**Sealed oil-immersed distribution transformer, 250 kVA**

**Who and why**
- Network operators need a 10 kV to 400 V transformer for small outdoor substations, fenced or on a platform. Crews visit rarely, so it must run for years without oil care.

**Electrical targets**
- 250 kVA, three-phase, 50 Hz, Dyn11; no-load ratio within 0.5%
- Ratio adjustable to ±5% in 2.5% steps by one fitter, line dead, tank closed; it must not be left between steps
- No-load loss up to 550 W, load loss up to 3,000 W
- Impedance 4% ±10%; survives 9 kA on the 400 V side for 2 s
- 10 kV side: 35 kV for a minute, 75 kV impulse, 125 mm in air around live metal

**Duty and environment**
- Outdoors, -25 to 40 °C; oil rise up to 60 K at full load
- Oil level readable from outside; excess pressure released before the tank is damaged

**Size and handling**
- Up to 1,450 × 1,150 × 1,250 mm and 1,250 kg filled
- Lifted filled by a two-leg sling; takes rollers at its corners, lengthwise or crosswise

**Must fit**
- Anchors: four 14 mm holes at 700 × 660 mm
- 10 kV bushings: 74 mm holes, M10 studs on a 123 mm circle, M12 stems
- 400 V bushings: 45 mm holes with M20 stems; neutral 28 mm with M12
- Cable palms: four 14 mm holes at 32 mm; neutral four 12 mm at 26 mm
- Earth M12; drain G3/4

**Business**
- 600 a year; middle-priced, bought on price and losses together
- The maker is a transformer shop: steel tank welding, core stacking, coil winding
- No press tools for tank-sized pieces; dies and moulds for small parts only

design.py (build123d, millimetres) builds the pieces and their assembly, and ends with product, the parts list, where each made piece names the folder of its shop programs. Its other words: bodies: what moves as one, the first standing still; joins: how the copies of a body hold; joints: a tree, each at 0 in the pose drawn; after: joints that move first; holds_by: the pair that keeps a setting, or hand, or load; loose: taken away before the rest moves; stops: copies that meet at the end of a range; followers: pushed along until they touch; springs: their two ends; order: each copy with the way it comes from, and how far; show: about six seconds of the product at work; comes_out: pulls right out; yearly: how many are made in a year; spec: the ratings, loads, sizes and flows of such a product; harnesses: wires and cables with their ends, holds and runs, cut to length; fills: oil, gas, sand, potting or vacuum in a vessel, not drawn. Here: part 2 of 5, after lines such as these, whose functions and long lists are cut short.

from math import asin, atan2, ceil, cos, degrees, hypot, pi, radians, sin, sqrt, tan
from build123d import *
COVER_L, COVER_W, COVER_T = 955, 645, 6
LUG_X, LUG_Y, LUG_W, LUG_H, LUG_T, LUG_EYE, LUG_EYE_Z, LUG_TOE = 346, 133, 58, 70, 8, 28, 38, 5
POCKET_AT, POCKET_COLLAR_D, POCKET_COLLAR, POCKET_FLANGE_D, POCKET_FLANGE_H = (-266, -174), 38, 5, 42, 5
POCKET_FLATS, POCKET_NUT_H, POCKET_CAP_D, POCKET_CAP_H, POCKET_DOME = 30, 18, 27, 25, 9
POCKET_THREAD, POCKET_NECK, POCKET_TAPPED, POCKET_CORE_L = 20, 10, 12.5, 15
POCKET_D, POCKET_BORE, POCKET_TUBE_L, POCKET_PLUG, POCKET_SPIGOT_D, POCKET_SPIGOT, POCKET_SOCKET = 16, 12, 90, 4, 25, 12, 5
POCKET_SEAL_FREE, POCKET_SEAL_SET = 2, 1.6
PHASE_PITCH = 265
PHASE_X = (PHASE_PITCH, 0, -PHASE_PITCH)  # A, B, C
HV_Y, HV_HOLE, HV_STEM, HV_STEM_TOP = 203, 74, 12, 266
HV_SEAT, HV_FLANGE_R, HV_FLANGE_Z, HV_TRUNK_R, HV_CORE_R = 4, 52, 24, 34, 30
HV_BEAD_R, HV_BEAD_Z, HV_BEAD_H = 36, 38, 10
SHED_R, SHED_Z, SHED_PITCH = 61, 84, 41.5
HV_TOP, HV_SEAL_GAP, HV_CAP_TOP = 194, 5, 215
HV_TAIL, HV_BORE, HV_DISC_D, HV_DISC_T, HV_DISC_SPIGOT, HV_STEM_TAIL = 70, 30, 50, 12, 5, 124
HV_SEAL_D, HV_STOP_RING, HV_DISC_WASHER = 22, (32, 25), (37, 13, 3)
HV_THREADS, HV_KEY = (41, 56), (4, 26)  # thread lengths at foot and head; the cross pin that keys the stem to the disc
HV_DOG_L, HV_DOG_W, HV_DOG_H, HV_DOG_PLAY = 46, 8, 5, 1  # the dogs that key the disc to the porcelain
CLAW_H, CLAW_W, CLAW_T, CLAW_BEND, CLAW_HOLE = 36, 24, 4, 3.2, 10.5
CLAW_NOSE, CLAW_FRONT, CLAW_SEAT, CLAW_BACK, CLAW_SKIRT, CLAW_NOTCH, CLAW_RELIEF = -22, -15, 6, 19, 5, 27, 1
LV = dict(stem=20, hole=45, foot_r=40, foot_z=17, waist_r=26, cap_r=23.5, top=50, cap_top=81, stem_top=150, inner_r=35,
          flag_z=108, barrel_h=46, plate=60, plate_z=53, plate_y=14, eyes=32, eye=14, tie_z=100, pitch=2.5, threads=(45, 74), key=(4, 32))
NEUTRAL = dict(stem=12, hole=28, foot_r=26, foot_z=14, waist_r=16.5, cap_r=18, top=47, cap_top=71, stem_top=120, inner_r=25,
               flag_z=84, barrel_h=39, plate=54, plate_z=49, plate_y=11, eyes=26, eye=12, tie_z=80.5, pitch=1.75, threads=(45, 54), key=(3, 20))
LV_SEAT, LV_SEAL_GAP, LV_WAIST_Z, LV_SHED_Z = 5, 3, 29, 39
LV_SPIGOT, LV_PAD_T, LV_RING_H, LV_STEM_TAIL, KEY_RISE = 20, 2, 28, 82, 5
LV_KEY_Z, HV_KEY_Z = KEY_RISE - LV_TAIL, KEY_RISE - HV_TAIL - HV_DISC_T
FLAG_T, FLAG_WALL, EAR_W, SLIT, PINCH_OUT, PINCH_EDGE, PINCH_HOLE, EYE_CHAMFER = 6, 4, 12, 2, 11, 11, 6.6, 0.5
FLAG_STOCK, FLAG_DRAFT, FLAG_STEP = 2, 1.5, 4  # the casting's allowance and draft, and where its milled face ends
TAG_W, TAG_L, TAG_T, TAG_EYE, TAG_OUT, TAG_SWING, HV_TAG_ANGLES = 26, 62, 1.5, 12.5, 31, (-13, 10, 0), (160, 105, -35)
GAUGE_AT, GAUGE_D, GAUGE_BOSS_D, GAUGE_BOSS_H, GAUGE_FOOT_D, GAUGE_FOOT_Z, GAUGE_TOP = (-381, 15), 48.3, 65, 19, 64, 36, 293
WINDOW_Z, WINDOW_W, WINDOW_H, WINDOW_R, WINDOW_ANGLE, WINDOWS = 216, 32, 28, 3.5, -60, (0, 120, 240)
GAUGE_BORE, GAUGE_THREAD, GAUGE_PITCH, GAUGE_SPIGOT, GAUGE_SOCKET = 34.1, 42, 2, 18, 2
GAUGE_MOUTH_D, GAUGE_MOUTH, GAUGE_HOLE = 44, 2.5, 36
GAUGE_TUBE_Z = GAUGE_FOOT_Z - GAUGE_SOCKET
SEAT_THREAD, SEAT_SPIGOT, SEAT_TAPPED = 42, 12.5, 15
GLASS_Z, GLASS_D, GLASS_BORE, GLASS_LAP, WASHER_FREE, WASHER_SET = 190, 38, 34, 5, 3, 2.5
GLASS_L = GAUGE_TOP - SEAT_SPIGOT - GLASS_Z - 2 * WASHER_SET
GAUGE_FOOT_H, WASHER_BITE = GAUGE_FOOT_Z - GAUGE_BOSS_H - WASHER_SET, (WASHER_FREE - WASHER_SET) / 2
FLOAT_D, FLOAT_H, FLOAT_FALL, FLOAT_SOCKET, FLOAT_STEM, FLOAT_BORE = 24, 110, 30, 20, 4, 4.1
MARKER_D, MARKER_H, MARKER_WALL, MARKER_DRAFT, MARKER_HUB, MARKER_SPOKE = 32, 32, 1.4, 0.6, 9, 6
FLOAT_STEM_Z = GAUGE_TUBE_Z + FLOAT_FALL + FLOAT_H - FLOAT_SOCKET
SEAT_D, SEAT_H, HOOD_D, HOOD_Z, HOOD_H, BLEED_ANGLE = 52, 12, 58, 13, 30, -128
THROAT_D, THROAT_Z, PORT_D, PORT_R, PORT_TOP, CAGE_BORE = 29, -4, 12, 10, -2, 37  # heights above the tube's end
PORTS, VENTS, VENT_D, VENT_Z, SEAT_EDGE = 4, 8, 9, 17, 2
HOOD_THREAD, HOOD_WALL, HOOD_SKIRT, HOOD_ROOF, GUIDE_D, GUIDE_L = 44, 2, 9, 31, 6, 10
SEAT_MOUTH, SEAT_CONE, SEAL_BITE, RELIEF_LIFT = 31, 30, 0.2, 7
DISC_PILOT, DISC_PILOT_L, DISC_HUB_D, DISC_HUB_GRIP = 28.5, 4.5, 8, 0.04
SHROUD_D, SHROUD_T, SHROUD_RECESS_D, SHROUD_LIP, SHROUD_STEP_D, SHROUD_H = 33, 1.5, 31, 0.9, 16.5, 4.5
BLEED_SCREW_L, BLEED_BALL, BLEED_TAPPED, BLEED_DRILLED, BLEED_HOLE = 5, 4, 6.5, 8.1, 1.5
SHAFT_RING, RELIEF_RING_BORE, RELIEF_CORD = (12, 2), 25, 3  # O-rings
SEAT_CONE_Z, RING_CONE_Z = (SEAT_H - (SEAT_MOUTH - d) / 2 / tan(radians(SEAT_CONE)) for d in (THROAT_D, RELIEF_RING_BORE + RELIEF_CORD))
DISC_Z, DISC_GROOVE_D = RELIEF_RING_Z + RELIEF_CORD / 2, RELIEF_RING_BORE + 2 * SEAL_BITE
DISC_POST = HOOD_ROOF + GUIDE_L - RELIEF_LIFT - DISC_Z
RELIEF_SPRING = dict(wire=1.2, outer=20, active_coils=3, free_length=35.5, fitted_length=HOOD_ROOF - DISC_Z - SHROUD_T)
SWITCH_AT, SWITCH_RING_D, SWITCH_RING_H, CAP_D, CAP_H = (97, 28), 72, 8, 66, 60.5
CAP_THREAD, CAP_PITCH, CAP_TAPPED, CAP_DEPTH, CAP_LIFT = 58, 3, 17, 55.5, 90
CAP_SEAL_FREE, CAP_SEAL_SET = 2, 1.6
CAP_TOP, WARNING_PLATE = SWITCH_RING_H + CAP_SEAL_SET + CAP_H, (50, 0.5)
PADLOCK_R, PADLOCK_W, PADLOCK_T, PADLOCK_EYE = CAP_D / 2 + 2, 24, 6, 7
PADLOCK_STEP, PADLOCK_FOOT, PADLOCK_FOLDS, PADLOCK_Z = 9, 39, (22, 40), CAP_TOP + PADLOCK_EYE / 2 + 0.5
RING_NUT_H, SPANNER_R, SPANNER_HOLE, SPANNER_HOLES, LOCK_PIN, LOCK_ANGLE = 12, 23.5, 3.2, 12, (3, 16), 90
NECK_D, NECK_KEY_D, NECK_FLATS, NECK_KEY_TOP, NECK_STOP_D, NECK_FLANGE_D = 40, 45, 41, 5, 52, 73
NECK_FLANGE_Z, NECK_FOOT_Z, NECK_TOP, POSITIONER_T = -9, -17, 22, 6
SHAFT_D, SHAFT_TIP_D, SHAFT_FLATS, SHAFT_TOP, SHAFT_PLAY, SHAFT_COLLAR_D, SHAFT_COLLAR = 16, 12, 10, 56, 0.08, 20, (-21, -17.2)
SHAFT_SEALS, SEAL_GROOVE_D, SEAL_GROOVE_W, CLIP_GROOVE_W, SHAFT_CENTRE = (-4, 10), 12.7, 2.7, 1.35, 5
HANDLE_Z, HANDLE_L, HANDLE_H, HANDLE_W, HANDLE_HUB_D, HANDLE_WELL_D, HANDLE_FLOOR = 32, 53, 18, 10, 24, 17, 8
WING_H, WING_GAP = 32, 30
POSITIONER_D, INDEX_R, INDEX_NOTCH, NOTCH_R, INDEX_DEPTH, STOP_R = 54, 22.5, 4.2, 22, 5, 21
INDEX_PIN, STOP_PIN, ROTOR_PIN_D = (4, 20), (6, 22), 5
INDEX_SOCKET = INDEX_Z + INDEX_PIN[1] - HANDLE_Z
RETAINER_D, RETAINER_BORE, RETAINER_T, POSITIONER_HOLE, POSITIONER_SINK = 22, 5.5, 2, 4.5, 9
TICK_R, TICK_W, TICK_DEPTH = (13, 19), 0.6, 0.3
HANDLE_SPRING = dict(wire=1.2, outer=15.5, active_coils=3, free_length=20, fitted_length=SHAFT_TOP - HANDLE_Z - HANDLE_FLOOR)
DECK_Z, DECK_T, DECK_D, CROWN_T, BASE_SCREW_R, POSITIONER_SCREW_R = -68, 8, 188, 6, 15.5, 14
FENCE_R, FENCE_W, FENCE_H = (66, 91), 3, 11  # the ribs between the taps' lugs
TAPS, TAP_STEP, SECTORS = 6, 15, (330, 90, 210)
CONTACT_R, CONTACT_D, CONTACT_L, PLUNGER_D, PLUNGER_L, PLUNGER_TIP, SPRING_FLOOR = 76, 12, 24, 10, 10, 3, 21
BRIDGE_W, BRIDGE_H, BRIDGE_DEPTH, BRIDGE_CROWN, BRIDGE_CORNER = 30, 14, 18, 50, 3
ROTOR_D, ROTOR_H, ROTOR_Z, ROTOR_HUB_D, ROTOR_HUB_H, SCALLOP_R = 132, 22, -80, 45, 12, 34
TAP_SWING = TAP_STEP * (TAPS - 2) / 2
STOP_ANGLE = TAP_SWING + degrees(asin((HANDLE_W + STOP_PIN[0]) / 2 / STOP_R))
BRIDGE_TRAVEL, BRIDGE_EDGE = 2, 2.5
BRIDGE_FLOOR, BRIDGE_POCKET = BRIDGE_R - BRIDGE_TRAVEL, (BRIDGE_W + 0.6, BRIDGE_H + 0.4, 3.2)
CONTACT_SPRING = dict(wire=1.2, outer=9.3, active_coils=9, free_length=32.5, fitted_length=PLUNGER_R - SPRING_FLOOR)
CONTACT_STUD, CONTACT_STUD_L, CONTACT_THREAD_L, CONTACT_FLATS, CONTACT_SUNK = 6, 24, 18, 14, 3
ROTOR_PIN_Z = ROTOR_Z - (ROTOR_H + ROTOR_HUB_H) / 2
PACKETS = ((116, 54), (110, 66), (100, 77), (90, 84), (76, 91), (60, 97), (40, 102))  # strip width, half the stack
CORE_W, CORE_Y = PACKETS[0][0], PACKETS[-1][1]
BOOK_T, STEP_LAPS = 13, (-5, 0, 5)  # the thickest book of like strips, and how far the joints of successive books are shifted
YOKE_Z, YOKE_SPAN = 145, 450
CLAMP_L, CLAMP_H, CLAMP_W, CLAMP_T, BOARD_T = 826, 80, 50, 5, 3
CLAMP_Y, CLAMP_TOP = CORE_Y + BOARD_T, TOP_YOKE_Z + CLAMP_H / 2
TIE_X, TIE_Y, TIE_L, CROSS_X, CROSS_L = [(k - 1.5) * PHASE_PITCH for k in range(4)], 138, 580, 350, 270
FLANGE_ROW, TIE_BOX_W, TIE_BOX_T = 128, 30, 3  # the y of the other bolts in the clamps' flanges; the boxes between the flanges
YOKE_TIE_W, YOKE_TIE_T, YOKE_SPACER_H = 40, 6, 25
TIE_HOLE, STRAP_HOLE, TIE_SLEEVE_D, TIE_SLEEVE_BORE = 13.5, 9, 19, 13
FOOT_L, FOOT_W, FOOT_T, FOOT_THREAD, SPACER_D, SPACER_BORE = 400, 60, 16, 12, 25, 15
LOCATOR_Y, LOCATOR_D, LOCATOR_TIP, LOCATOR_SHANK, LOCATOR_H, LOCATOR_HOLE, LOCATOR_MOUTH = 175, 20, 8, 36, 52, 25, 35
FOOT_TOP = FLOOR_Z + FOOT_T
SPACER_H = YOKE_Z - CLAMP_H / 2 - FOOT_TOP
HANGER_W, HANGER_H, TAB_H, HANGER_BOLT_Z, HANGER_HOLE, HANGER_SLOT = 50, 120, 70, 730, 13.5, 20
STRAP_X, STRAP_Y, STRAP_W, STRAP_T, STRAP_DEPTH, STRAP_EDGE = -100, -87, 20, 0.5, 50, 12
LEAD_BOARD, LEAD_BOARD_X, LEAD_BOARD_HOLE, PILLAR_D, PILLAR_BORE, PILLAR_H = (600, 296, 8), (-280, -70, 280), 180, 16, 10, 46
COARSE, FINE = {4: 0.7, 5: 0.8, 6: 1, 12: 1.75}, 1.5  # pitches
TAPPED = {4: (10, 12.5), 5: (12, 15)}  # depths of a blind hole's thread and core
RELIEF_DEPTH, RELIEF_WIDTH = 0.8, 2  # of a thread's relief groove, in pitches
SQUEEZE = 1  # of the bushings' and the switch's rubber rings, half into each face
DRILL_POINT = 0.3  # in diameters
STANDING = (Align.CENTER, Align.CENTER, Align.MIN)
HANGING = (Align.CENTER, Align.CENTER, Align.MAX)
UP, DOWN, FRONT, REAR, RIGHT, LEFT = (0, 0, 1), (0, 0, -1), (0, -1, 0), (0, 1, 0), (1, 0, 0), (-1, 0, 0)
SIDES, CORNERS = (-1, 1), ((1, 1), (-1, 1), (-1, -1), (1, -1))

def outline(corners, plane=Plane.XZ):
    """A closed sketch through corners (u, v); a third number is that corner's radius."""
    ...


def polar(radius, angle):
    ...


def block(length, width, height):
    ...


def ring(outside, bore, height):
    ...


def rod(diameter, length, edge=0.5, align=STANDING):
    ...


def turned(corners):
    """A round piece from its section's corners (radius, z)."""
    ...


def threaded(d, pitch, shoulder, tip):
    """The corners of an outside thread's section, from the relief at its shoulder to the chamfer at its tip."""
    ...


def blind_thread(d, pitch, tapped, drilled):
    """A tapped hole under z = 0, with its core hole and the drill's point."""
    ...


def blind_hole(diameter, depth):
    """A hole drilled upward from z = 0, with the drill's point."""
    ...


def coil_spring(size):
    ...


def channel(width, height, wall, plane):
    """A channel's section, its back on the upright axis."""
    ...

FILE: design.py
def make_thermometer_pocket():
    """The head of a blind well in the top oil: a spigot through the cover, a socket for the tube, and a neck M20 x 1.5."""
    bore, socket, spigot, collar = POCKET_BORE / 2, POCKET_D / 2 + 0.1, POCKET_SPIGOT_D / 2, POCKET_COLLAR_D / 2
    floor, top = POCKET_SOCKET - POCKET_SPIGOT, POCKET_COLLAR + POCKET_NECK
    return turned([(bore, floor), (socket, floor), (socket, -POCKET_SPIGOT), (spigot - 0.5, -POCKET_SPIGOT), (spigot, 0.5 - POCKET_SPIGOT), (spigot, 0),
                   (collar, 0), (collar, POCKET_COLLAR), *threaded(POCKET_THREAD, FINE, POCKET_COLLAR, top), (bore, top)])


def make_pocket_tube():
    return ring(POCKET_D, POCKET_BORE, POCKET_TUBE_L)


def make_pocket_plug():
    return rod(POCKET_D, POCKET_PLUG, 0)


def make_pocket_gasket():
    """Keeps the rain out of the well."""
    return ring(POCKET_FLANGE_D - 2, POCKET_THREAD + 0.5, POCKET_SEAL_FREE)


def make_pocket_nut():
    """Screws down on the pocket's neck; its own neck, M20 x 1.5, takes the cap or the thermometer's union."""
    bore, thread, core, flange = POCKET_BORE / 2, POCKET_THREAD / 2, (POCKET_THREAD - FINE) / 2, POCKET_FLANGE_D / 2
    corner, top = POCKET_FLATS / 2 + 2, POCKET_NUT_H + POCKET_NECK
    with BuildPart() as piece:
        revolve(outline([(thread, 0), (flange - 1, 0), (flange, 1), (flange, POCKET_FLANGE_H - 1), (flange - 1, POCKET_FLANGE_H), (corner, POCKET_FLANGE_H),
                         (corner, POCKET_NUT_H - 1.5), (corner - 2.5, POCKET_NUT_H), *threaded(POCKET_THREAD, FINE, POCKET_NUT_H, top), (bore, top),
                         (bore, POCKET_CORE_L), (core, POCKET_CORE_L), (core, POCKET_TAPPED), (thread, POCKET_TAPPED)]), Axis.Z)
        with BuildSketch(Plane.XY.offset(POCKET_FLANGE_H)):
            Circle(flange)
            RegularPolygon(POCKET_FLATS / 2, 6, major_radius=False, mode=Mode.SUBTRACT)
        extrude(amount=POCKET_NUT_H, mode=Mode.SUBTRACT)
    return piece.part


def make_pocket_cap():
    r = POCKET_CAP_D / 2
    with BuildPart() as piece:
        revolve(outline([(0, 0), (r - 0.5, 0), (r, 0.5), (r, POCKET_CAP_H, POCKET_DOME), (0, POCKET_CAP_H)]), Axis.Z)
        add(blind_thread(POCKET_THREAD, FINE, POCKET_TAPPED, POCKET_CORE_L), rotation=(180, 0, 0), mode=Mode.SUBTRACT)
    return piece.part


# ---------------------------------------------------------------- Bushings

def make_hv_porcelain():
    """Two notches in its foot take the disc's dogs."""
    tail = HV_HOLE / 2 - 2
    low, middle, high = (SHED_Z + k * SHED_PITCH for k in range(3))
    with BuildPart() as piece:
        revolve(outline([(HV_BORE / 2, -HV_TAIL), (tail - 4, -HV_TAIL, 5), (tail, -20), (tail, HV_SEAT), (HV_FLANGE_R, HV_SEAT, 2), (HV_FLANGE_R, HV_FLANGE_Z, 3),
                         (HV_TRUNK_R, HV_FLANGE_Z, 3), (HV_TRUNK_R, HV_BEAD_Z - HV_BEAD_H / 2, 6), (HV_BEAD_R, HV_BEAD_Z, 6), (HV_TRUNK_R, HV_BEAD_Z + HV_BEAD_H / 2, 6),
                         (HV_TRUNK_R, low + 2, 4),
                         (SHED_R, low - 1, 3), (SHED_R, low + 5, 3), (HV_CORE_R, low + 20, 6), (HV_CORE_R, middle + 2, 4),
                         (SHED_R, middle - 1, 3), (SHED_R, middle + 5, 3), (HV_CORE_R, middle + 20, 6), (HV_CORE_R, high + 2, 4),
                         (SHED_R, high - 1, 3), (SHED_R, high + 5, 3), (17, HV_TOP - 4, 4), (17, HV_TOP, 1),
                         (7, HV_TOP), (7, high), (HV_BORE / 2, high - 10, 5)]), Axis.Z)
        with Locations((0, 0, -HV_TAIL)):
            Box(HV_HOLE, HV_DOG_W + HV_DOG_PLAY, HV_DOG_H + HV_DOG_PLAY, align=STANDING, mode=Mode.SUBTRACT)
    return piece.part


def make_hv_cap():
    """Its recess, on z = 0, presses the seal round the stem."""
    high = HV_CAP_TOP - HV_TOP - HV_SEAL_GAP
    with BuildPart() as piece:
        revolve(outline([(6.5, 0), (19, 0), (20, -2), (28, -2, 3), (28, high - 3, 6), (15, high), (6.5, high)]), Axis.Z)
    return piece.part


def make_hv_gasket():
    return ring(2 * HV_FLANGE_R, HV_HOLE - 3, HV_SEAT + SQUEEZE)


def make_hv_seal():
    return ring(HV_SEAL_D, HV_STEM - 0.5, HV_SEAL_GAP + SQUEEZE)


def make_hv_stop_ring():
    """Closes the seal in. The cap lands on it when the rubber is squeezed by a sixth, and it takes the rest of the top nut's 12 N m, or 5 kN."""
    return ring(*HV_STOP_RING, HV_SEAL_GAP)


def stem(d, pitch, length, key_d, key_z):
    """Threaded at both ends, with a hole for the cross pin."""
    with BuildPart() as piece:
        add(rod(d, length, RELIEF_DEPTH * pitch))
        with Locations(Plane.XZ), Locations((0, key_z)):
            Hole(key_d / 2)
    return piece.part


def make_hv_stem():
    """Its head is a stud M12 for the cable's lug."""
    return stem(HV_STEM, COARSE[HV_STEM], HV_STEM_TAIL + HV_STEM_TOP, HV_KEY[0], HV_STEM_TAIL + HV_KEY_Z)


def hv_disc_outside():
    spigot, r = HV_BORE / 2 - 0.5, HV_DISC_D / 2
    return [(spigot - 0.3, -HV_DISC_SPIGOT, 1), (spigot, 0), (r - 0.4, 0), (r, HV_DISC_T)]


def hv_disc_dogs():
    with BuildPart() as piece:
        with BuildSketch(Plane((0, 0, 0), RIGHT, DOWN)):
            RectangleRounded(HV_DOG_L, HV_DOG_W, 1.5)
        extrude(amount=HV_DOG_H, taper=2)
    return piece.part


def make_hv_disc():
    """Takes the stem's pull under the porcelain and centres it; its washer is wider than the porcelain's bore. A blind slot holds the cross pin;
    the dogs pass the terminal's torque on to the clamped porcelain, and oil enters the bore over them."""
    bore, (key_d, key_l) = HV_STEM / 2 + 0.2, HV_KEY
    with BuildPart() as piece:
        revolve(outline([(bore, -HV_DISC_SPIGOT), *hv_disc_outside(), (bore + 0.4, HV_DISC_T)]), Axis.Z)
        add(hv_disc_dogs() - rod(HV_BORE - 4, HV_DOG_H, 0, HANGING))
        with BuildSketch(Plane((0, 0, HV_DISC_T), RIGHT, DOWN)):
            SlotOverall(key_l + 4, key_d + 0.6)
        extrude(amount=KEY_RISE + key_d / 2 + 0.5, taper=1.2, mode=Mode.SUBTRACT)
    return piece.part


def claw_faces():
    """The flats between a claw's bends: half the heel (y, z) from the foot up, a cheek (x, z) and half the top (x, y)."""
    half, rear, seat = CLAW_W / 2, CLAW_BACK - CLAW_T - CLAW_BEND, CLAW_H - CLAW_T
    edge, knee = half - CLAW_T - CLAW_BEND, seat - CLAW_BEND
    neck = edge - CLAW_RELIEF
    heel = [(neck, 0), (neck, CLAW_SKIRT - 2, 2), (edge, CLAW_SKIRT), (edge, CLAW_NOTCH), (neck, knee)]
    cheek = [(rear, CLAW_SKIRT), (-1, CLAW_SKIRT, 10), (-7, HV_FLANGE_Z, 5), (CLAW_NOSE, HV_FLANGE_Z, 3.5), (CLAW_NOSE, seat, 3.5), (CLAW_SEAT, seat, 2), (rear, CLAW_NOTCH)]
    top = [(rear, neck), (rear - 2, neck, 2), (rear - 4, half, 3), (CLAW_FRONT, half, 3)]
    return heel, cheek, top


def both_halves(corners, index=0):
    """Half an outline, and its mirror image in the given coordinate."""
    return [*corners, *[tuple(-value if k == index else value for k, value in enumerate(corner)) for corner in reversed(corners)]]


def make_claw():
    """Pressed from strip and case-hardened: the cheeks fold forward from the heel, and the top folds down onto their edges, so that its neck carries nothing.
    The noses, toward -x, bear on the porcelain's flange and the foot on the cover. The nut takes 15 N m, or 7.5 kN: three claws put 12 kN on the gasket."""
    heel, cheek, top = claw_faces()
    (edge, _), (neck, knee), (rear, _) = *heel[-2:], top[0]
    with BuildPart() as piece:
        extrude(outline(both_halves(heel), Plane.YZ.offset(CLAW_BACK)), CLAW_T, dir=LEFT)
        for plane, length in ((Plane((rear, edge, CLAW_SKIRT), RIGHT, UP), CLAW_NOTCH - CLAW_SKIRT), (Plane((rear, neck, knee), RIGHT, FRONT), 2 * neck)):
            with BuildSketch(plane):
                Circle(CLAW_BEND + CLAW_T)
                Circle(CLAW_BEND, mode=Mode.SUBTRACT)
                Rectangle(CLAW_W, CLAW_W, align=Align.MIN, mode=Mode.INTERSECT)
            extrude(amount=length)
        extrude(outline(cheek, Plane.XZ.offset(-CLAW_W / 2)), CLAW_T, dir=FRONT)
        mirror(about=Plane.XZ)
        extrude(outline(both_halves(top, 1), Plane.XY.offset(CLAW_H)), CLAW_T, dir=DOWN)
        Hole(CLAW_HOLE / 2)
    return piece.part


def lv_porcelain(size):
    bore, spigot, foot, waist, top = size["stem"] / 2 + 1, size["hole"] / 2 - 1.5, size["foot_r"], size["waist_r"], size["top"]
    with BuildPart() as piece:
        revolve(outline([(bore, -LV_SPIGOT), (spigot, -LV_SPIGOT, 1), (spigot, LV_SEAT), (foot, LV_SEAT, 1), (foot, size["foot_z"], 5), (waist, LV_WAIST_Z - 1, 3),
                         (waist, LV_WAIST_Z + 5, 2), (foot, LV_SHED_Z - 3, 3), (foot, LV_SHED_Z + 3, 3), (size["cap_r"], top - 1.5, 1.5),
                         (size["cap_r"], top), (bore, top)]), Axis.Z)
    return piece.part


def lv_cap(size):
    bore, high = size["stem"] / 2 + 0.5, size["cap_top"] - size["top"] - LV_SEAL_GAP
    with BuildPart() as piece:
        revolve(outline([(bore, 0), (size["cap_r"] + 0.5, 0, 1.5), (size["cap_r"], high, 5), (bore, high)]), Axis.Z)
    return piece.part


def lv_inner_ring(size):
    """The porcelain under the cover: the outer one's spigot enters it, and the stem's cross pin lies in its slot."""
    bore, socket, (key_d, key_l) = size["stem"] / 2 + 1, size["hole"] / 2, size["key"]
    with BuildPart() as piece:
        revolve(outline([(bore, 0), (size["inner_r"], 0, 6), (size["inner_r"], LV_RING_H, 1), (socket, LV_RING_H), (socket, LV_RING_H / 2, 1), (bore, LV_RING_H / 2)]), Axis.Z)
        with BuildSketch():
            RectangleRounded(key_d + 0.6, key_l + 2, 1)
        extrude(amount=KEY_RISE + key_d / 2 + 1, mode=Mode.SUBTRACT)
    return piece.part


def pinch_bolts(size):
    """The y and z of a flag's two pinch bolts."""
    return [(-size["stem"] / 2 - PINCH_OUT, z) for z in (PINCH_EDGE, size["barrel_h"] - PINCH_EDGE)]


def flag_casting(size):
    """A barrel with a lug that the slit will part into two ears, and a pad cranked back behind the stem; the mould parts on x = 0."""
    barrel, high, half, low = size["stem"] / 2 + FLAG_WALL, size["barrel_h"], size["plate"] / 2, size["plate_z"]
    ear, front, back, top = pinch_bolts(size)[0][0] - 7, size["plate_y"] - FLAG_STOCK, size["plate_y"] + FLAG_T + FLAG_STOCK, low + size["plate"]
    slope = tan(radians(FLAG_DRAFT))
    with BuildPart() as pad:
        extrude(outline([(1, high - 8), (back, high - 8, 9), (back, top + 1), (front, top + 1), (front, high, 3), (1, high)], Plane.YZ), half + 1, both=True, taper=FLAG_DRAFT)
        side = [(barrel - 0.5, 0), (barrel - 0.5, low, 3), (half, low + slope * (half - barrel), 4), (half, top - slope * half, 4)]
        extrude(outline([(0, top), *both_halves(side[::-1])]), back + 1, dir=REAR, mode=Mode.INTERSECT)
    with BuildPart() as piece:
        with BuildSketch(Plane.XY.offset(-FLAG_STOCK - 1)) as plan:
            Circle(barrel)
            Rectangle(EAR_W, 1 - ear, align=(Align.CENTER, Align.MAX))
            fillet(plan.vertices().filter_by_position(Axis.Y, -barrel, -1), 3)
        extrude(amount=2 * high)
        extrude(outline([(ear, -FLAG_STOCK, 6), (barrel + 1, -FLAG_STOCK), (barrel + 1, high), (ear, high, 5)], Plane.YZ), barrel + 1, both=True, taper=FLAG_DRAFT, mode=Mode.INTERSECT)
        add(pad.part)
    return piece.part


def flag_eyes(size):
    """The x and z of a flag's four holes."""
    return [(u * size["eyes"] / 2, size["plate_z"] + (size["plate"] + v * size["eyes"]) / 2) for u, v in CORNERS]


def flag(size):
    """The casting with its foot and both faces of its pad milled, drilled, tapped and slit."""
    plate, front, reach = size["plate"], size["plate_y"], size["plate_z"] + size["plate"] + 1
    with BuildPart() as piece:
        add(flag_casting(size))
        split(bisect_by=Plane.XY)
        split(bisect_by=Plane.XZ.offset(-front - FLAG_T))
        with Locations((0, front, size["barrel_h"] + FLAG_STEP)):
            Box(2 * plate, plate, reach, align=(Align.CENTER, Align.MAX, Align.MIN), mode=Mode.SUBTRACT)
        Hole(size["stem"] / 2)
        Box(SLIT, plate, reach, align=(Align.CENTER, Align.MAX, Align.MIN), mode=Mode.SUBTRACT)
        with Locations(Plane.YZ), Locations(pinch_bolts(size)):
            Hole(PINCH_HOLE / 2)
        with Locations(Plane.XZ), Locations(flag_eyes(size)):
            Hole(size["eye"] / 2)
        chamfer(piece.edges(Select.LAST).filter_by(GeomType.CIRCLE), EYE_CHAMFER)
    return piece.part


def make_lv_porcelain():
    return lv_porcelain(LV)


def make_neutral_porcelain():
    return lv_porcelain(NEUTRAL)


def make_lv_cap():
    return lv_cap(LV)


def make_neutral_cap():
    return lv_cap(NEUTRAL)


def make_lv_inner_ring():
    return lv_inner_ring(LV)


def make_neutral_inner_ring():
    return lv_inner_ring(NEUTRAL)


def make_lv_flag():
    return flag(LV)


def make_neutral_flag():
    return flag(NEUTRAL)


def make_lv_gasket():
    return ring(2 * LV["foot_r"], LV["hole"] - 2, LV_SEAT + SQUEEZE)


def make_neutral_gasket():
    return ring(2 * NEUTRAL["foot_r"], NEUTRAL["hole"] - 2, LV_SEAT + SQUEEZE)


def make_lv_seal():
    return ring(2 * LV["cap_r"], LV["stem"] - 0.5, LV_SEAL_GAP + SQUEEZE)


def make_neutral_seal():
    return ring(2 * NEUTRAL["cap_r"], NEUTRAL["stem"] - 0.5, LV_SEAL_GAP + SQUEEZE)


def make_lv_pad():
    return ring(2 * LV["inner_r"], LV["hole"] - 2, LV_PAD_T)


def make_neutral_pad():
    return ring(2 * NEUTRAL["inner_r"], NEUTRAL["hole"] - 2, LV_PAD_T)


def lv_stem(size):
    return stem(size["stem"], size["pitch"], LV_STEM_TAIL + size["stem_top"], size["key"][0], LV_STEM_TAIL + LV_KEY_Z)


def make_lv_stem():
    return lv_stem(LV)


def make_neutral_stem():
    return lv_stem(NEUTRAL)


def make_phase_tag():
    with BuildPart() as piece:
        with BuildSketch():
            with Locations((0, (TAG_W - TAG_L) / 2)):
                SlotOverall(TAG_L, TAG_W, rotation=90)
            Circle(TAG_EYE / 2, mode=Mode.SUBTRACT)
        extrude(amount=TAG_T)
    return piece.part


# ---------------------------------------------------------------- Oil gauge and relief valve

def make_gauge_boss():
    """Tapped M42 x 2 under a plain mouth that clears the run-out of the gauge's thread; it is the oil filler too."""
    with BuildPart() as piece:
        add(ring(GAUGE_BOSS_D, GAUGE_THREAD, GAUGE_BOSS_H))
        with Locations((0, 0, GAUGE_BOSS_H)):
            Hole(GAUGE_MOUTH_D / 2, GAUGE_MOUTH)
    return piece.part


def make_gauge_gasket():
    return ring(GAUGE_FOOT_D - 2, GAUGE_THREAD + 0.5, WASHER_FREE)


def make_gauge_foot():
    """Threaded M42 x 2 into the boss; the tube stands in its socket, and the float comes to rest between the four ports, which stay open round it."""
    socket, r, floor = GAUGE_D / 2 + 0.25, GAUGE_FOOT_D / 2, GAUGE_FOOT_H - GAUGE_SOCKET
    with BuildPart() as piece:
        revolve(outline([(0, -GAUGE_SPIGOT), *threaded(GAUGE_THREAD, GAUGE_PITCH, 0, -GAUGE_SPIGOT)[::-1], (r, 0), (r, GAUGE_FOOT_H, 2),
                         (socket, GAUGE_FOOT_H), (socket, floor), (0, floor)]), Axis.Z)
        with PolarLocations(PORT_R, PORTS):
            Hole(PORT_D / 2)
    return piece.part


def make_gauge_tube():
    """Three windows; bored for the glass and tapped M42 x 1.5 for the valve seat."""
    length = GAUGE_TOP - GAUGE_TUBE_Z
    with BuildPart() as piece:
        add(ring(GAUGE_D, GAUGE_BORE, length))
        with Locations((0, 0, length)):
            Cylinder((SEAT_THREAD - FINE) / 2, GAUGE_TOP - GLASS_Z, align=HANGING, mode=Mode.SUBTRACT)
            Cylinder(SEAT_THREAD / 2, SEAT_TAPPED, align=HANGING, mode=Mode.SUBTRACT)
        for angle in WINDOWS:
            with BuildSketch(Plane.YZ.rotated((0, 0, angle))):
                with Locations((0, WINDOW_Z - GAUGE_TUBE_Z)):
                    RectangleRounded(WINDOW_W, WINDOW_H, WINDOW_R)
            extrude(amount=GAUGE_D, mode=Mode.SUBTRACT)
    return piece.part


def make_sight_glass():
    return ring(GLASS_D, GLASS_BORE, GLASS_L)


def glass_gasket_outside():
    r = (SEAT_THREAD - FINE) / 2
    return [(r - 0.1, 0, 0.5), (r, WASHER_FREE + GLASS_LAP)]


def make_glass_gasket():
    """Its floor seals the glass's end, and its collar grips the glass and keeps it off the steel."""
    bore, glass = GLASS_BORE / 2 - 0.25, GLASS_D / 2 - 0.4
    return turned([(bore, 0), *glass_gasket_outside(), (glass, WASHER_FREE + GLASS_LAP, 0.8), (glass, WASHER_FREE), (bore, WASHER_FREE)])


def make_float():
    """Closed-cell nitrile foam, drilled for the stem; it leaves 460 mm2 of the tube free for the relief valve."""
    bore, floor = FLOAT_BORE / 2, FLOAT_H - FLOAT_SOCKET
    return turned([(0, 0), (FLOAT_D / 2, 0), (FLOAT_D / 2, FLOAT_H), (bore, FLOAT_H), (bore, floor), (0, floor - DRILL_POINT * FLOAT_BORE)])


def make_float_stem():
    return rod(FLOAT_STEM, GAUGE_TOP - SEAT_SPIGOT - FLOAT_STEM_Z, 0)


def marker_outside():
    return [(MARKER_D / 2 - MARKER_DRAFT, 0, 0.5), (MARKER_D / 2, MARKER_H)]


def make_level_marker():
    """An open sleeve on three spokes, which guides the float's stem: blue stands in the window at the right level, red when oil is lost."""
    bore, inner, wall = FLOAT_BORE / 2, MARKER_D / 2 - MARKER_WALL, MARKER_WALL
    with BuildPart() as piece:
        revolve(outline([(inner - MARKER_DRAFT, 0), *marker_outside(), (inner, MARKER_H)]), Axis.Z)
        with BuildSketch():
            with PolarLocations(bore + wall / 2, 3):
                Rectangle(inner - bore - wall / 2, wall, align=(Align.MIN, Align.CENTER))
        extrude(amount=MARKER_SPOKE, taper=1)
        revolve(outline([(bore, 0), (bore + wall + 0.2, 0), (bore + wall, MARKER_HUB), (bore + 0.08, MARKER_HUB)]), Axis.Z)
    return piece.part


def valve_seat_blank():
    r, cage, edge = SEAT_D / 2, HOOD_THREAD / 2, RELIEF_DEPTH * FINE
    return turned([(0, -SEAT_SPIGOT), *threaded(SEAT_THREAD, FINE, 0, -SEAT_SPIGOT)[::-1], (r, 0), (r, SEAT_H - SEAT_EDGE), (r - SEAT_EDGE, SEAT_H), (cage, SEAT_H),
                   (cage, HOOD_ROOF - edge), (cage - edge, HOOD_ROOF), (CAGE_BORE / 2, HOOD_ROOF), (CAGE_BORE / 2, SEAT_H),
                   (SEAT_MOUTH / 2, SEAT_H), (THROAT_D / 2, SEAT_CONE_Z), (THROAT_D / 2, THROAT_Z), (0, THROAT_Z)])


def make_valve_seat():
    """Four ports lead to the throat under the conical seat, eight vents out of the cage above it; a ball under a side screw bleeds the air."""
    r, cage = SEAT_D / 2, HOOD_THREAD / 2
    with BuildPart() as piece:
        add(valve_seat_blank())
        with Locations((0, 0, -SEAT_SPIGOT)), PolarLocations(PORT_R, PORTS):
            add(blind_hole(PORT_D, SEAT_SPIGOT + PORT_TOP), mode=Mode.SUBTRACT)
        with Locations((0, 0, VENT_Z)), PolarLocations(cage, VENTS), Locations(Plane.YZ):
            Cylinder(VENT_D / 2, VENT_D, align=HANGING, mode=Mode.SUBTRACT)
        with Locations(Plane((r, 0, SEAT_H / 2), REAR, RIGHT)):
            add(blind_thread(5, COARSE[5], BLEED_TAPPED, BLEED_DRILLED), mode=Mode.SUBTRACT)
            Cylinder(BLEED_HOLE / 2, r, align=HANGING, mode=Mode.SUBTRACT)
    return piece.part


def make_relief_disc():
    """The O-ring lies on the pilot's lip, round the step above it; the hub is pressed into the shroud, and the post runs in the cap and ends the lift there."""
    pilot, step, hub, post = DISC_PILOT / 2, DISC_GROOVE_D / 2, (DISC_HUB_D + DISC_HUB_GRIP) / 2, (GUIDE_D - 0.1) / 2
    return turned([(0, -DISC_PILOT_L), (pilot - 0.5, -DISC_PILOT_L), (pilot, 0.5 - DISC_PILOT_L), (pilot, -RELIEF_CORD), (step, -RELIEF_CORD), (step, 0),
                   (hub, 0), (hub, SHROUD_H - 0.3), (hub - 0.3, SHROUD_H), (post, SHROUD_H), (post, DISC_POST - 0.5), (post - 0.5, DISC_POST), (0, DISC_POST)])


def make_seal_shroud():
    """Its lip reaches down round the O-ring and leaves a mouth of 2.4 to the disc's, so that the cord of 3 is captive; a step above centres the spring."""
    bore, recess, r, step = DISC_HUB_D / 2, SHROUD_RECESS_D / 2, SHROUD_D / 2, SHROUD_STEP_D / 2
    return turned([(bore, 0), (recess, 0), (recess, -SHROUD_LIP), (r, -SHROUD_LIP), (r, SHROUD_T), (step, SHROUD_T), (step, SHROUD_H), (bore, SHROUD_H)])


def make_relief_spring():
    """It presses with 17.7 N, which squeezes the O-ring of 50 Shore by 13% and which 25 kPa on the seat lifts."""
    return coil_spring(RELIEF_SPRING)

def make_relief_cap():
    """Tapped M44 x 1.5; its skirt turns the vented oil downward."""
    r, skirt, thread, roof = HOOD_D / 2, HOOD_D / 2 - HOOD_WALL, HOOD_THREAD / 2, HOOD_ROOF - HOOD_Z
    relief = roof - RELIEF_WIDTH * FINE
    return turned([(skirt, 0), (r, 0), (r, HOOD_H, 2), (0, HOOD_H), (0, roof + GUIDE_L), (GUIDE_D / 2, roof + GUIDE_L), (GUIDE_D / 2, roof),
                   (thread + 0.25, roof), (thread + 0.25, relief), (thread, relief), (thread, HOOD_SKIRT), (skirt, HOOD_SKIRT)])


# ---------------------------------------------------------------- Tap switch

CONTACT_ANGLES = [sector + (k - (TAPS - 1) / 2) * TAP_STEP for sector in SECTORS for k in range(TAPS)]
INDEX_ANGLES = [270 - TAP_SWING + k * TAP_STEP for k in range(TAPS - 1)]
FENCE_ANGLES = [sector + (k - TAPS / 2) * TAP_STEP for sector in SECTORS for k in range(TAPS + 1)]
STOP_ANGLES = [270 + side * STOP_ANGLE for side in SIDES]


def make_switch_ring():
    """The two flats in its hole keep the switch from turning."""
    with BuildPart() as piece:
        Cylinder(SWITCH_RING_D / 2, SWITCH_RING_H, align=STANDING)
        with BuildSketch():
            Circle(NECK_KEY_D / 2 + 0.25)
            Rectangle(2 * NECK_KEY_D, NECK_FLATS + 0.3, mode=Mode.INTERSECT)
        extrude(amount=SWITCH_RING_H, mode=Mode.SUBTRACT)
    return piece.part


def make_switch_gasket():
    return ring(NECK_FLANGE_D - 2, NECK_STOP_D + 1, SQUEEZE - COVER_T - NECK_FLANGE_Z)


def make_switch_neck():
    """Comes up through the cover, keyed in the ring by two flats and threaded M40 x 1.5 for the ring nut; the shaft's bearing and seal bore.
    The step inside the gasket lands on the cover when the rubber is squeezed by a quarter."""
    bore, key, flange = SHAFT_D / 2, NECK_KEY_D / 2, NECK_FLANGE_D / 2
    with BuildPart() as piece:
        revolve(outline([(bore + 0.7, NECK_FOOT_Z), (flange, NECK_FOOT_Z, 2), (flange, NECK_FLANGE_Z), (NECK_STOP_D / 2, NECK_FLANGE_Z),
                         (NECK_STOP_D / 2, -COVER_T), (key, -COVER_T), (key, NECK_KEY_TOP - 1), (key - 1, NECK_KEY_TOP),
                         *threaded(NECK_D, FINE, NECK_KEY_TOP, NECK_TOP), (bore, NECK_TOP), (bore, NECK_FOOT_Z + 2)]), Axis.Z)
        with Locations([(0, side * (NECK_FLATS + NECK_KEY_D) / 2, -1) for side in SIDES]):
            Box(NECK_KEY_D, NECK_KEY_D, NECK_TOP, align=STANDING, mode=Mode.SUBTRACT)
        with Locations([(*polar(BASE_SCREW_R, sector), NECK_FOOT_Z) for sector in SECTORS]):
            add(blind_thread(5, COARSE[5], *TAPPED[5]), rotation=(180, 0, 0), mode=Mode.SUBTRACT)
        with Locations((0, 0, NECK_TOP)), PolarLocations(POSITIONER_SCREW_R, 2):
            add(blind_thread(4, COARSE[4], *TAPPED[4]), mode=Mode.SUBTRACT)
    return piece.part


def make_ring_nut():
    """M40 x 1.5 inside, M58 x 3 outside for the cap. Its holes take a pin spanner, and then the positioner's lock pin, so that the cap can't turn it."""
    with BuildPart() as piece:
        add(rod(CAP_THREAD, RING_NUT_H, 2))
        Hole(NECK_D / 2)
        with PolarLocations(SPANNER_R, SPANNER_HOLES):
            Hole(SPANNER_HOLE / 2)
    return piece.part


def positioner_blank():
    return ring(POSITIONER_D, SHAFT_D + 0.4, POSITIONER_T)


def make_positioner():
    """A notch and an engraved tick for each of the five positions, and holes for two stop pins and the pin that locks the ring nut."""
    with BuildPart() as piece:
        add(positioner_blank())
        with BuildSketch(Plane.XY.offset(POSITIONER_T)):
            with PolarLocations(sum(TICK_R) / 2, len(INDEX_ANGLES), INDEX_ANGLES[0], 2 * TAP_SWING, endpoint=True):
                Rectangle(TICK_R[1] - TICK_R[0], TICK_W)
        extrude(amount=-TICK_DEPTH, mode=Mode.SUBTRACT)
        with BuildSketch():
            with PolarLocations(POSITIONER_D / 2, len(INDEX_ANGLES), INDEX_ANGLES[0], 2 * TAP_SWING, endpoint=True):
                SlotCenterToCenter(POSITIONER_D - 2 * NOTCH_R, INDEX_NOTCH)
        extrude(amount=POSITIONER_T, mode=Mode.SUBTRACT)
        with Locations(polar(SPANNER_R, LOCK_ANGLE)):
            Hole(LOCK_PIN[0] / 2)
        with Locations([polar(STOP_R, angle) for angle in STOP_ANGLES]):
            Hole(STOP_PIN[0] / 2)
        with Locations((0, 0, POSITIONER_T)), PolarLocations(POSITIONER_SCREW_R, 2):
            CounterSinkHole(POSITIONER_HOLE / 2, POSITIONER_SINK / 2, counter_sink_angle=90)
    return piece.part


def make_switch_shaft():
    """Insulating rod: cross hole, thrust collar, two O-ring grooves, clip groove, and two flats for the handle."""
    r, tip, collar = (SHAFT_D - SHAFT_PLAY) / 2, (SHAFT_TIP_D - SHAFT_PLAY) / 2, SHAFT_COLLAR_D / 2
    (low, high), foot = SHAFT_COLLAR, ROTOR_Z - ROTOR_H / 2 - ROTOR_HUB_H
    with BuildPart() as piece:
        revolve(outline([(0, foot + SHAFT_CENTRE / 2 * tan(radians(60))), (SHAFT_CENTRE / 2, foot), (r - 1, foot), (r, foot + 1), (r, low), (collar, low), (collar, high),
                         (r, high), (r, HANDLE_Z - 0.8), (r - 0.4, HANDLE_Z), (tip, HANDLE_Z), (tip, SHAFT_TOP - 0.5), (tip - 0.5, SHAFT_TOP), (0, SHAFT_TOP)]), Axis.Z)
        with Locations([(0, 0, z - SEAL_GROOVE_W / 2) for z in SHAFT_SEALS]):
            add(ring(SHAFT_D, SEAL_GROOVE_D, SEAL_GROOVE_W), mode=Mode.SUBTRACT)
        with Locations((0, 0, NECK_TOP + POSITIONER_T)):
            add(ring(SHAFT_D, SHAFT_TIP_D, CLIP_GROOVE_W), mode=Mode.SUBTRACT)
        with Locations([(side * (SHAFT_FLATS - SHAFT_PLAY + SHAFT_D) / 2, 0, HANDLE_Z) for side in SIDES]):
            Box(SHAFT_D, SHAFT_D, SHAFT_TOP - HANDLE_Z, align=STANDING, mode=Mode.SUBTRACT)
        with Locations((0, 0, SHAFT_TOP)):
            add(blind_thread(5, COARSE[5], *TAPPED[5]), mode=Mode.SUBTRACT)
        with Locations(Plane.XZ), Locations((0, ROTOR_PIN_Z)):
            Hole(ROTOR_PIN_D / 2)
    return piece.part


def make_tap_handle():
    """A bar knob that slides on the shaft's flats; its nose carries the index pin, and the spring sits in its well.
    Its wings end 1 under the cap's roof, so that the cap goes home only when the pin is in a notch."""
    with BuildPart() as piece:
        with BuildSketch() as plan:
            Circle(HANDLE_HUB_D / 2)
            RectangleRounded(HANDLE_W, HANDLE_L, 4)
            fillet(plan.vertices().sort_by_distance((0, 0, 0)).filter_by(lambda corner: abs(corner.Y) > 1)[:4], 6)
            RectangleRounded(SHAFT_FLATS, SHAFT_TIP_D, 2.5, mode=Mode.SUBTRACT)
        extrude(amount=WING_H)
        with Locations((0, 0, HANDLE_H)):
            Box(HANDLE_L, WING_GAP, WING_H, align=STANDING, mode=Mode.SUBTRACT)
        with Locations((0, 0, HANDLE_FLOOR)):
            Cylinder(HANDLE_WELL_D / 2, HANDLE_H, align=STANDING, mode=Mode.SUBTRACT)
        with Locations((0, -INDEX_R)):
            add(blind_hole(INDEX_PIN[0], INDEX_SOCKET), mode=Mode.SUBTRACT)
    return piece.part


def make_handle_spring():
    """It holds the index pin in its notch with 8 N."""
    return coil_spring(HANDLE_SPRING)


def make_handle_retainer():
    return ring(RETAINER_D, RETAINER_BORE, RETAINER_T)


def make_cap_gasket():
    """Keeps the rain from the handle and the shaft's seals."""
    return ring(CAP_D + 2, CAP_THREAD + 0.5, CAP_SEAL_FREE)


def make_switch_cap():
    """Tapped M58 x 3."""
    r, thread, core = CAP_D / 2, CAP_THREAD / 2, (CAP_THREAD - CAP_PITCH) / 2
    return turned([(thread, 0), (r + 1, 0), (r + 1, 2), (r, 4), (r, CAP_H - 9), (r + 1, CAP_H - 8), (r + 1, CAP_H, 3), (0, CAP_H),
                   (0, CAP_DEPTH), (core, CAP_DEPTH), (core, CAP_TAPPED), (thread, CAP_TAPPED)])


def make_warning_plate():
    """Glued on the cap's roof: open only with the 10 kV and 400 V sides both dead."""
    return rod(*WARNING_PLATE, 0)


def make_padlock_lug():
    """Cranked clear of the switch ring's weld, on a foot folded outward. A 6 mm shackle through its eye lies over the cap's roof, so that the cap can't be unscrewed."""
    t, step, foot, (low, high), top, half = PADLOCK_T, PADLOCK_STEP, PADLOCK_FOOT, PADLOCK_FOLDS, PADLOCK_Z + 10, PADLOCK_W / 2
    with BuildPart() as piece:
        extrude(outline([(step, 0, 2 * t), (foot, 0), (foot, t), (step + t, t, t), (step + t, low + 1.4, 2 * t), (t, high + 1.4, t),
                         (t, top + 1), (0, top + 1), (0, high, 2 * t), (step, low, t)]), PADLOCK_W, both=True)
        extrude(outline([(-half, -1), (half, -1), (half, top, 8), (-half, top, 8)], Plane.YZ.offset(-1)), foot + 2, dir=RIGHT, mode=Mode.INTERSECT)
        with Locations(Plane.YZ), Locations((0, PADLOCK_Z)):
            Hole(PADLOCK_EYE / 2)
    return piece.part


def switch_base_outside():
    deck = DECK_Z + DECK_T
    return [(30, NECK_FOOT_Z, 4), (32, deck, 3), (DECK_D / 2 - 0.3, deck, 1), (DECK_D / 2, DECK_Z)]


def switch_base_fences():
    with BuildPart() as piece:
        with BuildSketch(Plane.XY.offset(DECK_Z + DECK_T)):
            with Locations([Rot(0, 0, angle) * Pos(sum(FENCE_R) / 2, 0) for angle in FENCE_ANGLES]):
                SlotOverall(FENCE_R[1] - FENCE_R[0], FENCE_W)
        extrude(amount=FENCE_H, taper=1.5)
    return piece.part


def make_switch_base():
    """A moulded hat: the crown is screwed to the neck, and the brim carries the fixed contacts in hexagon pockets, with a rib on each side of every lug."""
    crown = NECK_FOOT_Z - CROWN_T
    with BuildPart() as piece:
        revolve(outline([(10.5, NECK_FOOT_Z), *switch_base_outside(), (26, DECK_Z, 6), (24, crown, 2), (10.7, crown)]), Axis.Z)
        for z, thickness, diameter, radius, angles in ((DECK_Z, DECK_T, CONTACT_STUD + 0.4, CONTACT_R, CONTACT_ANGLES), (crown, CROWN_T, 5.6, BASE_SCREW_R, SECTORS)):
            with BuildSketch(Plane.XY.offset(z)):
                with Locations([polar(radius, angle) for angle in angles]):
                    Circle(diameter / 2)
            extrude(amount=thickness, taper=1, mode=Mode.SUBTRACT)
        with BuildSketch(Plane.XY.offset(DECK_Z)):
            with Locations([Rot(0, 0, angle) * Pos(CONTACT_R, 0) for angle in CONTACT_ANGLES]):
                RegularPolygon(CONTACT_FLATS / 2 + 0.2, 6, major_radius=False)
        extrude(amount=CONTACT_SUNK, taper=1, mode=Mode.SUBTRACT)
        add(switch_base_fences())
    return piece.part


def make_fixed_contact():
    """A round contact under a stud M6; the hexagon between them keeps it from turning."""
    r, stud, edge = CONTACT_D / 2, CONTACT_STUD / 2, RELIEF_DEPTH * COARSE[CONTACT_STUD]
    with BuildPart() as piece:
        revolve(outline([(0, -CONTACT_L), (r, -CONTACT_L, 3), (r, 0), (stud, 0), (stud, CONTACT_STUD_L - edge), (stud - edge, CONTACT_STUD_L), (0, CONTACT_STUD_L)]), Axis.Z)
        with BuildSketch():
            RegularPolygon(CONTACT_FLATS / 2, 6, major_radius=False)
        extrude(amount=CONTACT_SUNK)
    return piece.part


def make_rotor():
    """The drive plate: for each phase a pocket, in which the bridge rocks until it lies on both contacts, and behind it a bore for pin and spring."""
    with BuildPart() as piece:
        with BuildSketch() as plan:
            Circle(ROTOR_D / 2)
            with Locations([polar(ROTOR_D / 2, sector + 60) for sector in SECTORS]):
                Circle(SCALLOP_R, mode=Mode.SUBTRACT)
            fillet(plan.vertices().filter_by(lambda corner: hypot(corner.X, corner.Y) > ROTOR_D / 2 - 0.1), 3)
        extrude(amount=ROTOR_H / 2, both=True)
        Cylinder(ROTOR_HUB_D / 2, ROTOR_H / 2 + ROTOR_HUB_H, align=HANGING)
        Hole(SHAFT_D / 2)
        for sector in SECTORS:
            with BuildSketch(Plane.YZ.rotated((0, 0, sector)).offset(BRIDGE_FLOOR)):
                RectangleRounded(*BRIDGE_POCKET)
            extrude(amount=BRIDGE_DEPTH, mode=Mode.SUBTRACT)
            with Locations(Plane.YZ.rotated((0, 0, sector)).offset(SPRING_FLOOR)):
                Cylinder(PLUNGER_D / 2, BRIDGE_FLOOR, align=STANDING, mode=Mode.SUBTRACT)
        with Locations(Plane.XZ), Locations((0, ROTOR_PIN_Z - ROTOR_Z)):
            Hole(ROTOR_PIN_D / 2)
    return piece.part


def bridge_plan():
    with BuildSketch() as plan:
        Rectangle(2 * BRIDGE_DEPTH, BRIDGE_W, align=(Align.MIN, Align.CENTER))
        with Locations(Pos(BRIDGE_DEPTH - BRIDGE_CROWN, 0) * Rot(0, 0, 180)):
            Circle(BRIDGE_CROWN, mode=Mode.INTERSECT)
        fillet(plan.vertices(), BRIDGE_CORNER)
    return plan.sketch


def make_contact_bridge():
    """Its crowned face, toward +x, lies on two contacts and wipes them at each step; its chamfers clear the pocket's corners and lead it in between the contacts."""
    with BuildPart() as piece:
        extrude(bridge_plan(), BRIDGE_H / 2, both=True)
        chamfer(piece.faces().filter_by(Plane.XY).edges(), BRIDGE_EDGE)
    return piece.part


def make_contact_pin():
    """Its tip presses the middle of the bridge, so that the two contacts share the force."""
    r = PLUNGER_D / 2 - 0.1
    return turned([(0, 0), (r - 0.3, 0), (r, 0.3), (r, PLUNGER_L - 1.5), (PLUNGER_TIP / 2, PLUNGER_L), (0, PLUNGER_L)])


def make_contact_spring():
    """Shortened by 11, it presses with 48 N: 24 N on each contact."""
    return coil_spring(CONTACT_SPRING)


# ---------------------------------------------------------------- Core and its frame

def stepped_stack(lamination):
    """Books of mitred strip stacked along y; lamination gives a strip's corners from half its width and the shift of its joints."""
    books, start = [], 0
    for width, half_stack in PACKETS:
        count = ceil((half_stack - start) / BOOK_T)
        books += [(width, start + k * (half_stack - start) / count, (half_stack - start) / count) for k in range(count)]
        start = half_stack
    with BuildPart() as piece:
        for k, (width, y, thickness) in enumerate(books):
            extrude(outline(lamination(width / 2, STEP_LAPS[k % len(STEP_LAPS)]), Plane.XZ.offset(y)), thickness, dir=FRONT)
        mirror(about=Plane.XZ)
    return piece.part


def make_bottom_yoke():
    x = PHASE_PITCH
    return stepped_stack(lambda w, s: [(-x - w - s, -w), (x + w + s, -w), (x - w + s, w), (w - s, w), (0, s), (s - w, w), (w - x - s, w)])


def make_top_yoke():
    """The same strips the other way up, with room between two of them for the earth strap."""
    with BuildPart() as piece:
        add(make_bottom_yoke(), rotation=(180, 0, 0))
        with Locations((STRAP_X, STRAP_Y - STRAP_T / 2, CLAMP_H / 2)):
            Box(STRAP_W, STRAP_T, STRAP_DEPTH, align=HANGING, mode=Mode.SUBTRACT)
    return piece.part


def make_outer_limb():
    z = YOKE_SPAN / 2
    return stepped_stack(lambda w, s: [(w, s - z - w), (w, z + w - s), (-w, z - w - s), (-w, s + w - z)])


def make_centre_limb():
    z = YOKE_SPAN / 2
    return stepped_stack(lambda w, s: [(0, s - z), (w, s + w - z), (w, z - w - s), (0, z - s), (-w, z - w - s), (-w, s + w - z)])


def yoke_clamp(bottom_holes, top_holes):
    """A channel with its back on y = 0; the holes of each flange are (x, y from the core's middle, diameter)."""
    with BuildPart() as piece:
        extrude(channel(CLAMP_W, CLAMP_H, CLAMP_T, Plane.YZ), CLAMP_L / 2, both=True)
        with Locations(Plane.XZ), Locations([(side * CROSS_X, CLAMP_H / 2) for side in SIDES]):
            Hole(TIE_HOLE / 2)
        for z, holes in ((0, bottom_holes), (CLAMP_H - CLAMP_T, top_holes)):
            for x, y, diameter in holes:
                with Locations((x, y - CLAMP_Y, z)):
                    Cylinder(diameter / 2, CLAMP_T, align=STANDING, mode=Mode.SUBTRACT)
    return piece.part


TIE_HOLES = [(x, TIE_Y, TIE_HOLE) for x in TIE_X]
PILLAR_HOLES = [(x, FLANGE_ROW, STRAP_HOLE) for x in sorted({side * x for side in SIDES for x in LEAD_BOARD_X})]
LOWER_CLAMP_HOLES = [*TIE_HOLES, *[(x, FLANGE_ROW, TIE_HOLE) for x in PHASE_X]], TIE_HOLES
UPPER_CLAMP_HOLES = TIE_HOLES, [*TIE_HOLES, *PILLAR_HOLES, (0, FLANGE_ROW, TIE_HOLE), (-STRAP_X, FLANGE_ROW, STRAP_HOLE)]


def make_lower_clamp():
    return yoke_clamp(*LOWER_CLAMP_HOLES)


def make_upper_clamp():
    return yoke_clamp(*UPPER_CLAMP_HOLES)


def make_tie_box():
    """Welded to a clamp's web and both flanges round a tie rod, whose pull it carries."""
    with BuildPart() as piece:
        with BuildSketch():
            RectangleRounded(TIE_BOX_W, CLAMP_W - CLAMP_T, 2 * TIE_BOX_T)
            RectangleRounded(TIE_BOX_W - 2 * TIE_BOX_T, CLAMP_W - CLAMP_T - 2 * TIE_BOX_T, TIE_BOX_T, mode=Mode.SUBTRACT)
        extrude(amount=CLAMP_H - 2 * CLAMP_T)
    return piece.part


def make_yoke_tie():
    """Bolted across the upper clamps while the yoke is pressed; like the middle foot below, it keeps them on the centre joint."""
    with BuildPart() as piece:
        Box(YOKE_TIE_W, 2 * FLANGE_ROW + YOKE_TIE_W, YOKE_TIE_T, align=STANDING)
        with GridLocations(0, 2 * FLANGE_ROW, 1, 2):
            Hole(TIE_HOLE / 2)
    return piece.part


def make_yoke_tie_spacer():
    """Holds the tie and its pad clear of the yoke, so that the clamps can follow the coils as they dry."""
    return ring(SPACER_D, SPACER_BORE, YOKE_SPACER_H)


def make_yoke_pad():
    return block(2 * PHASE_PITCH + CLAMP_H, CLAMP_H, BOARD_T)


def make_core_foot():
    """Tapped M12 under the clamps; its end holes drop over the tank's locators and their weld beads."""
    with BuildPart() as piece:
        Box(FOOT_W, FOOT_L, FOOT_T, align=STANDING)
        with GridLocations(0, 2 * FLANGE_ROW, 1, 2):
            Hole(FOOT_THREAD / 2)
        with Locations(Plane.XY.rotated((180, 0, 0))), GridLocations(0, 2 * LOCATOR_Y, 1, 2):
            CounterSinkHole(LOCATOR_HOLE / 2, LOCATOR_MOUTH / 2, counter_sink_angle=90)
    return piece.part


def make_foot_pad():
    """On each foot and under the yoke tie, so that the strap is the core's only earth."""
    return block(FOOT_W, 2 * CORE_Y, YOKE_Z - CORE_W / 2 - FOOT_TOP)


def make_foot_spacer():
    return ring(SPACER_D, SPACER_BORE, SPACER_H)


def make_hanger():
    """Slotted: it is set to the tank's measured depth, so that the feet stand on the floor when the cover is down."""
    half = HANGER_W / 2
    with BuildPart() as piece:
        extrude(outline([(-half, 0), (half, 0), (half, HANGER_H, 8), (-half, HANGER_H, 8)]), LUG_T / 2, both=True)
        with BuildSketch(Plane.XZ):
            with Locations((0, HANGER_BOLT_Z - CLAMP_TOP)):
                SlotOverall(HANGER_SLOT, HANGER_HOLE, rotation=90)
        extrude(amount=LUG_T, both=True, mode=Mode.SUBTRACT)
    return piece.part
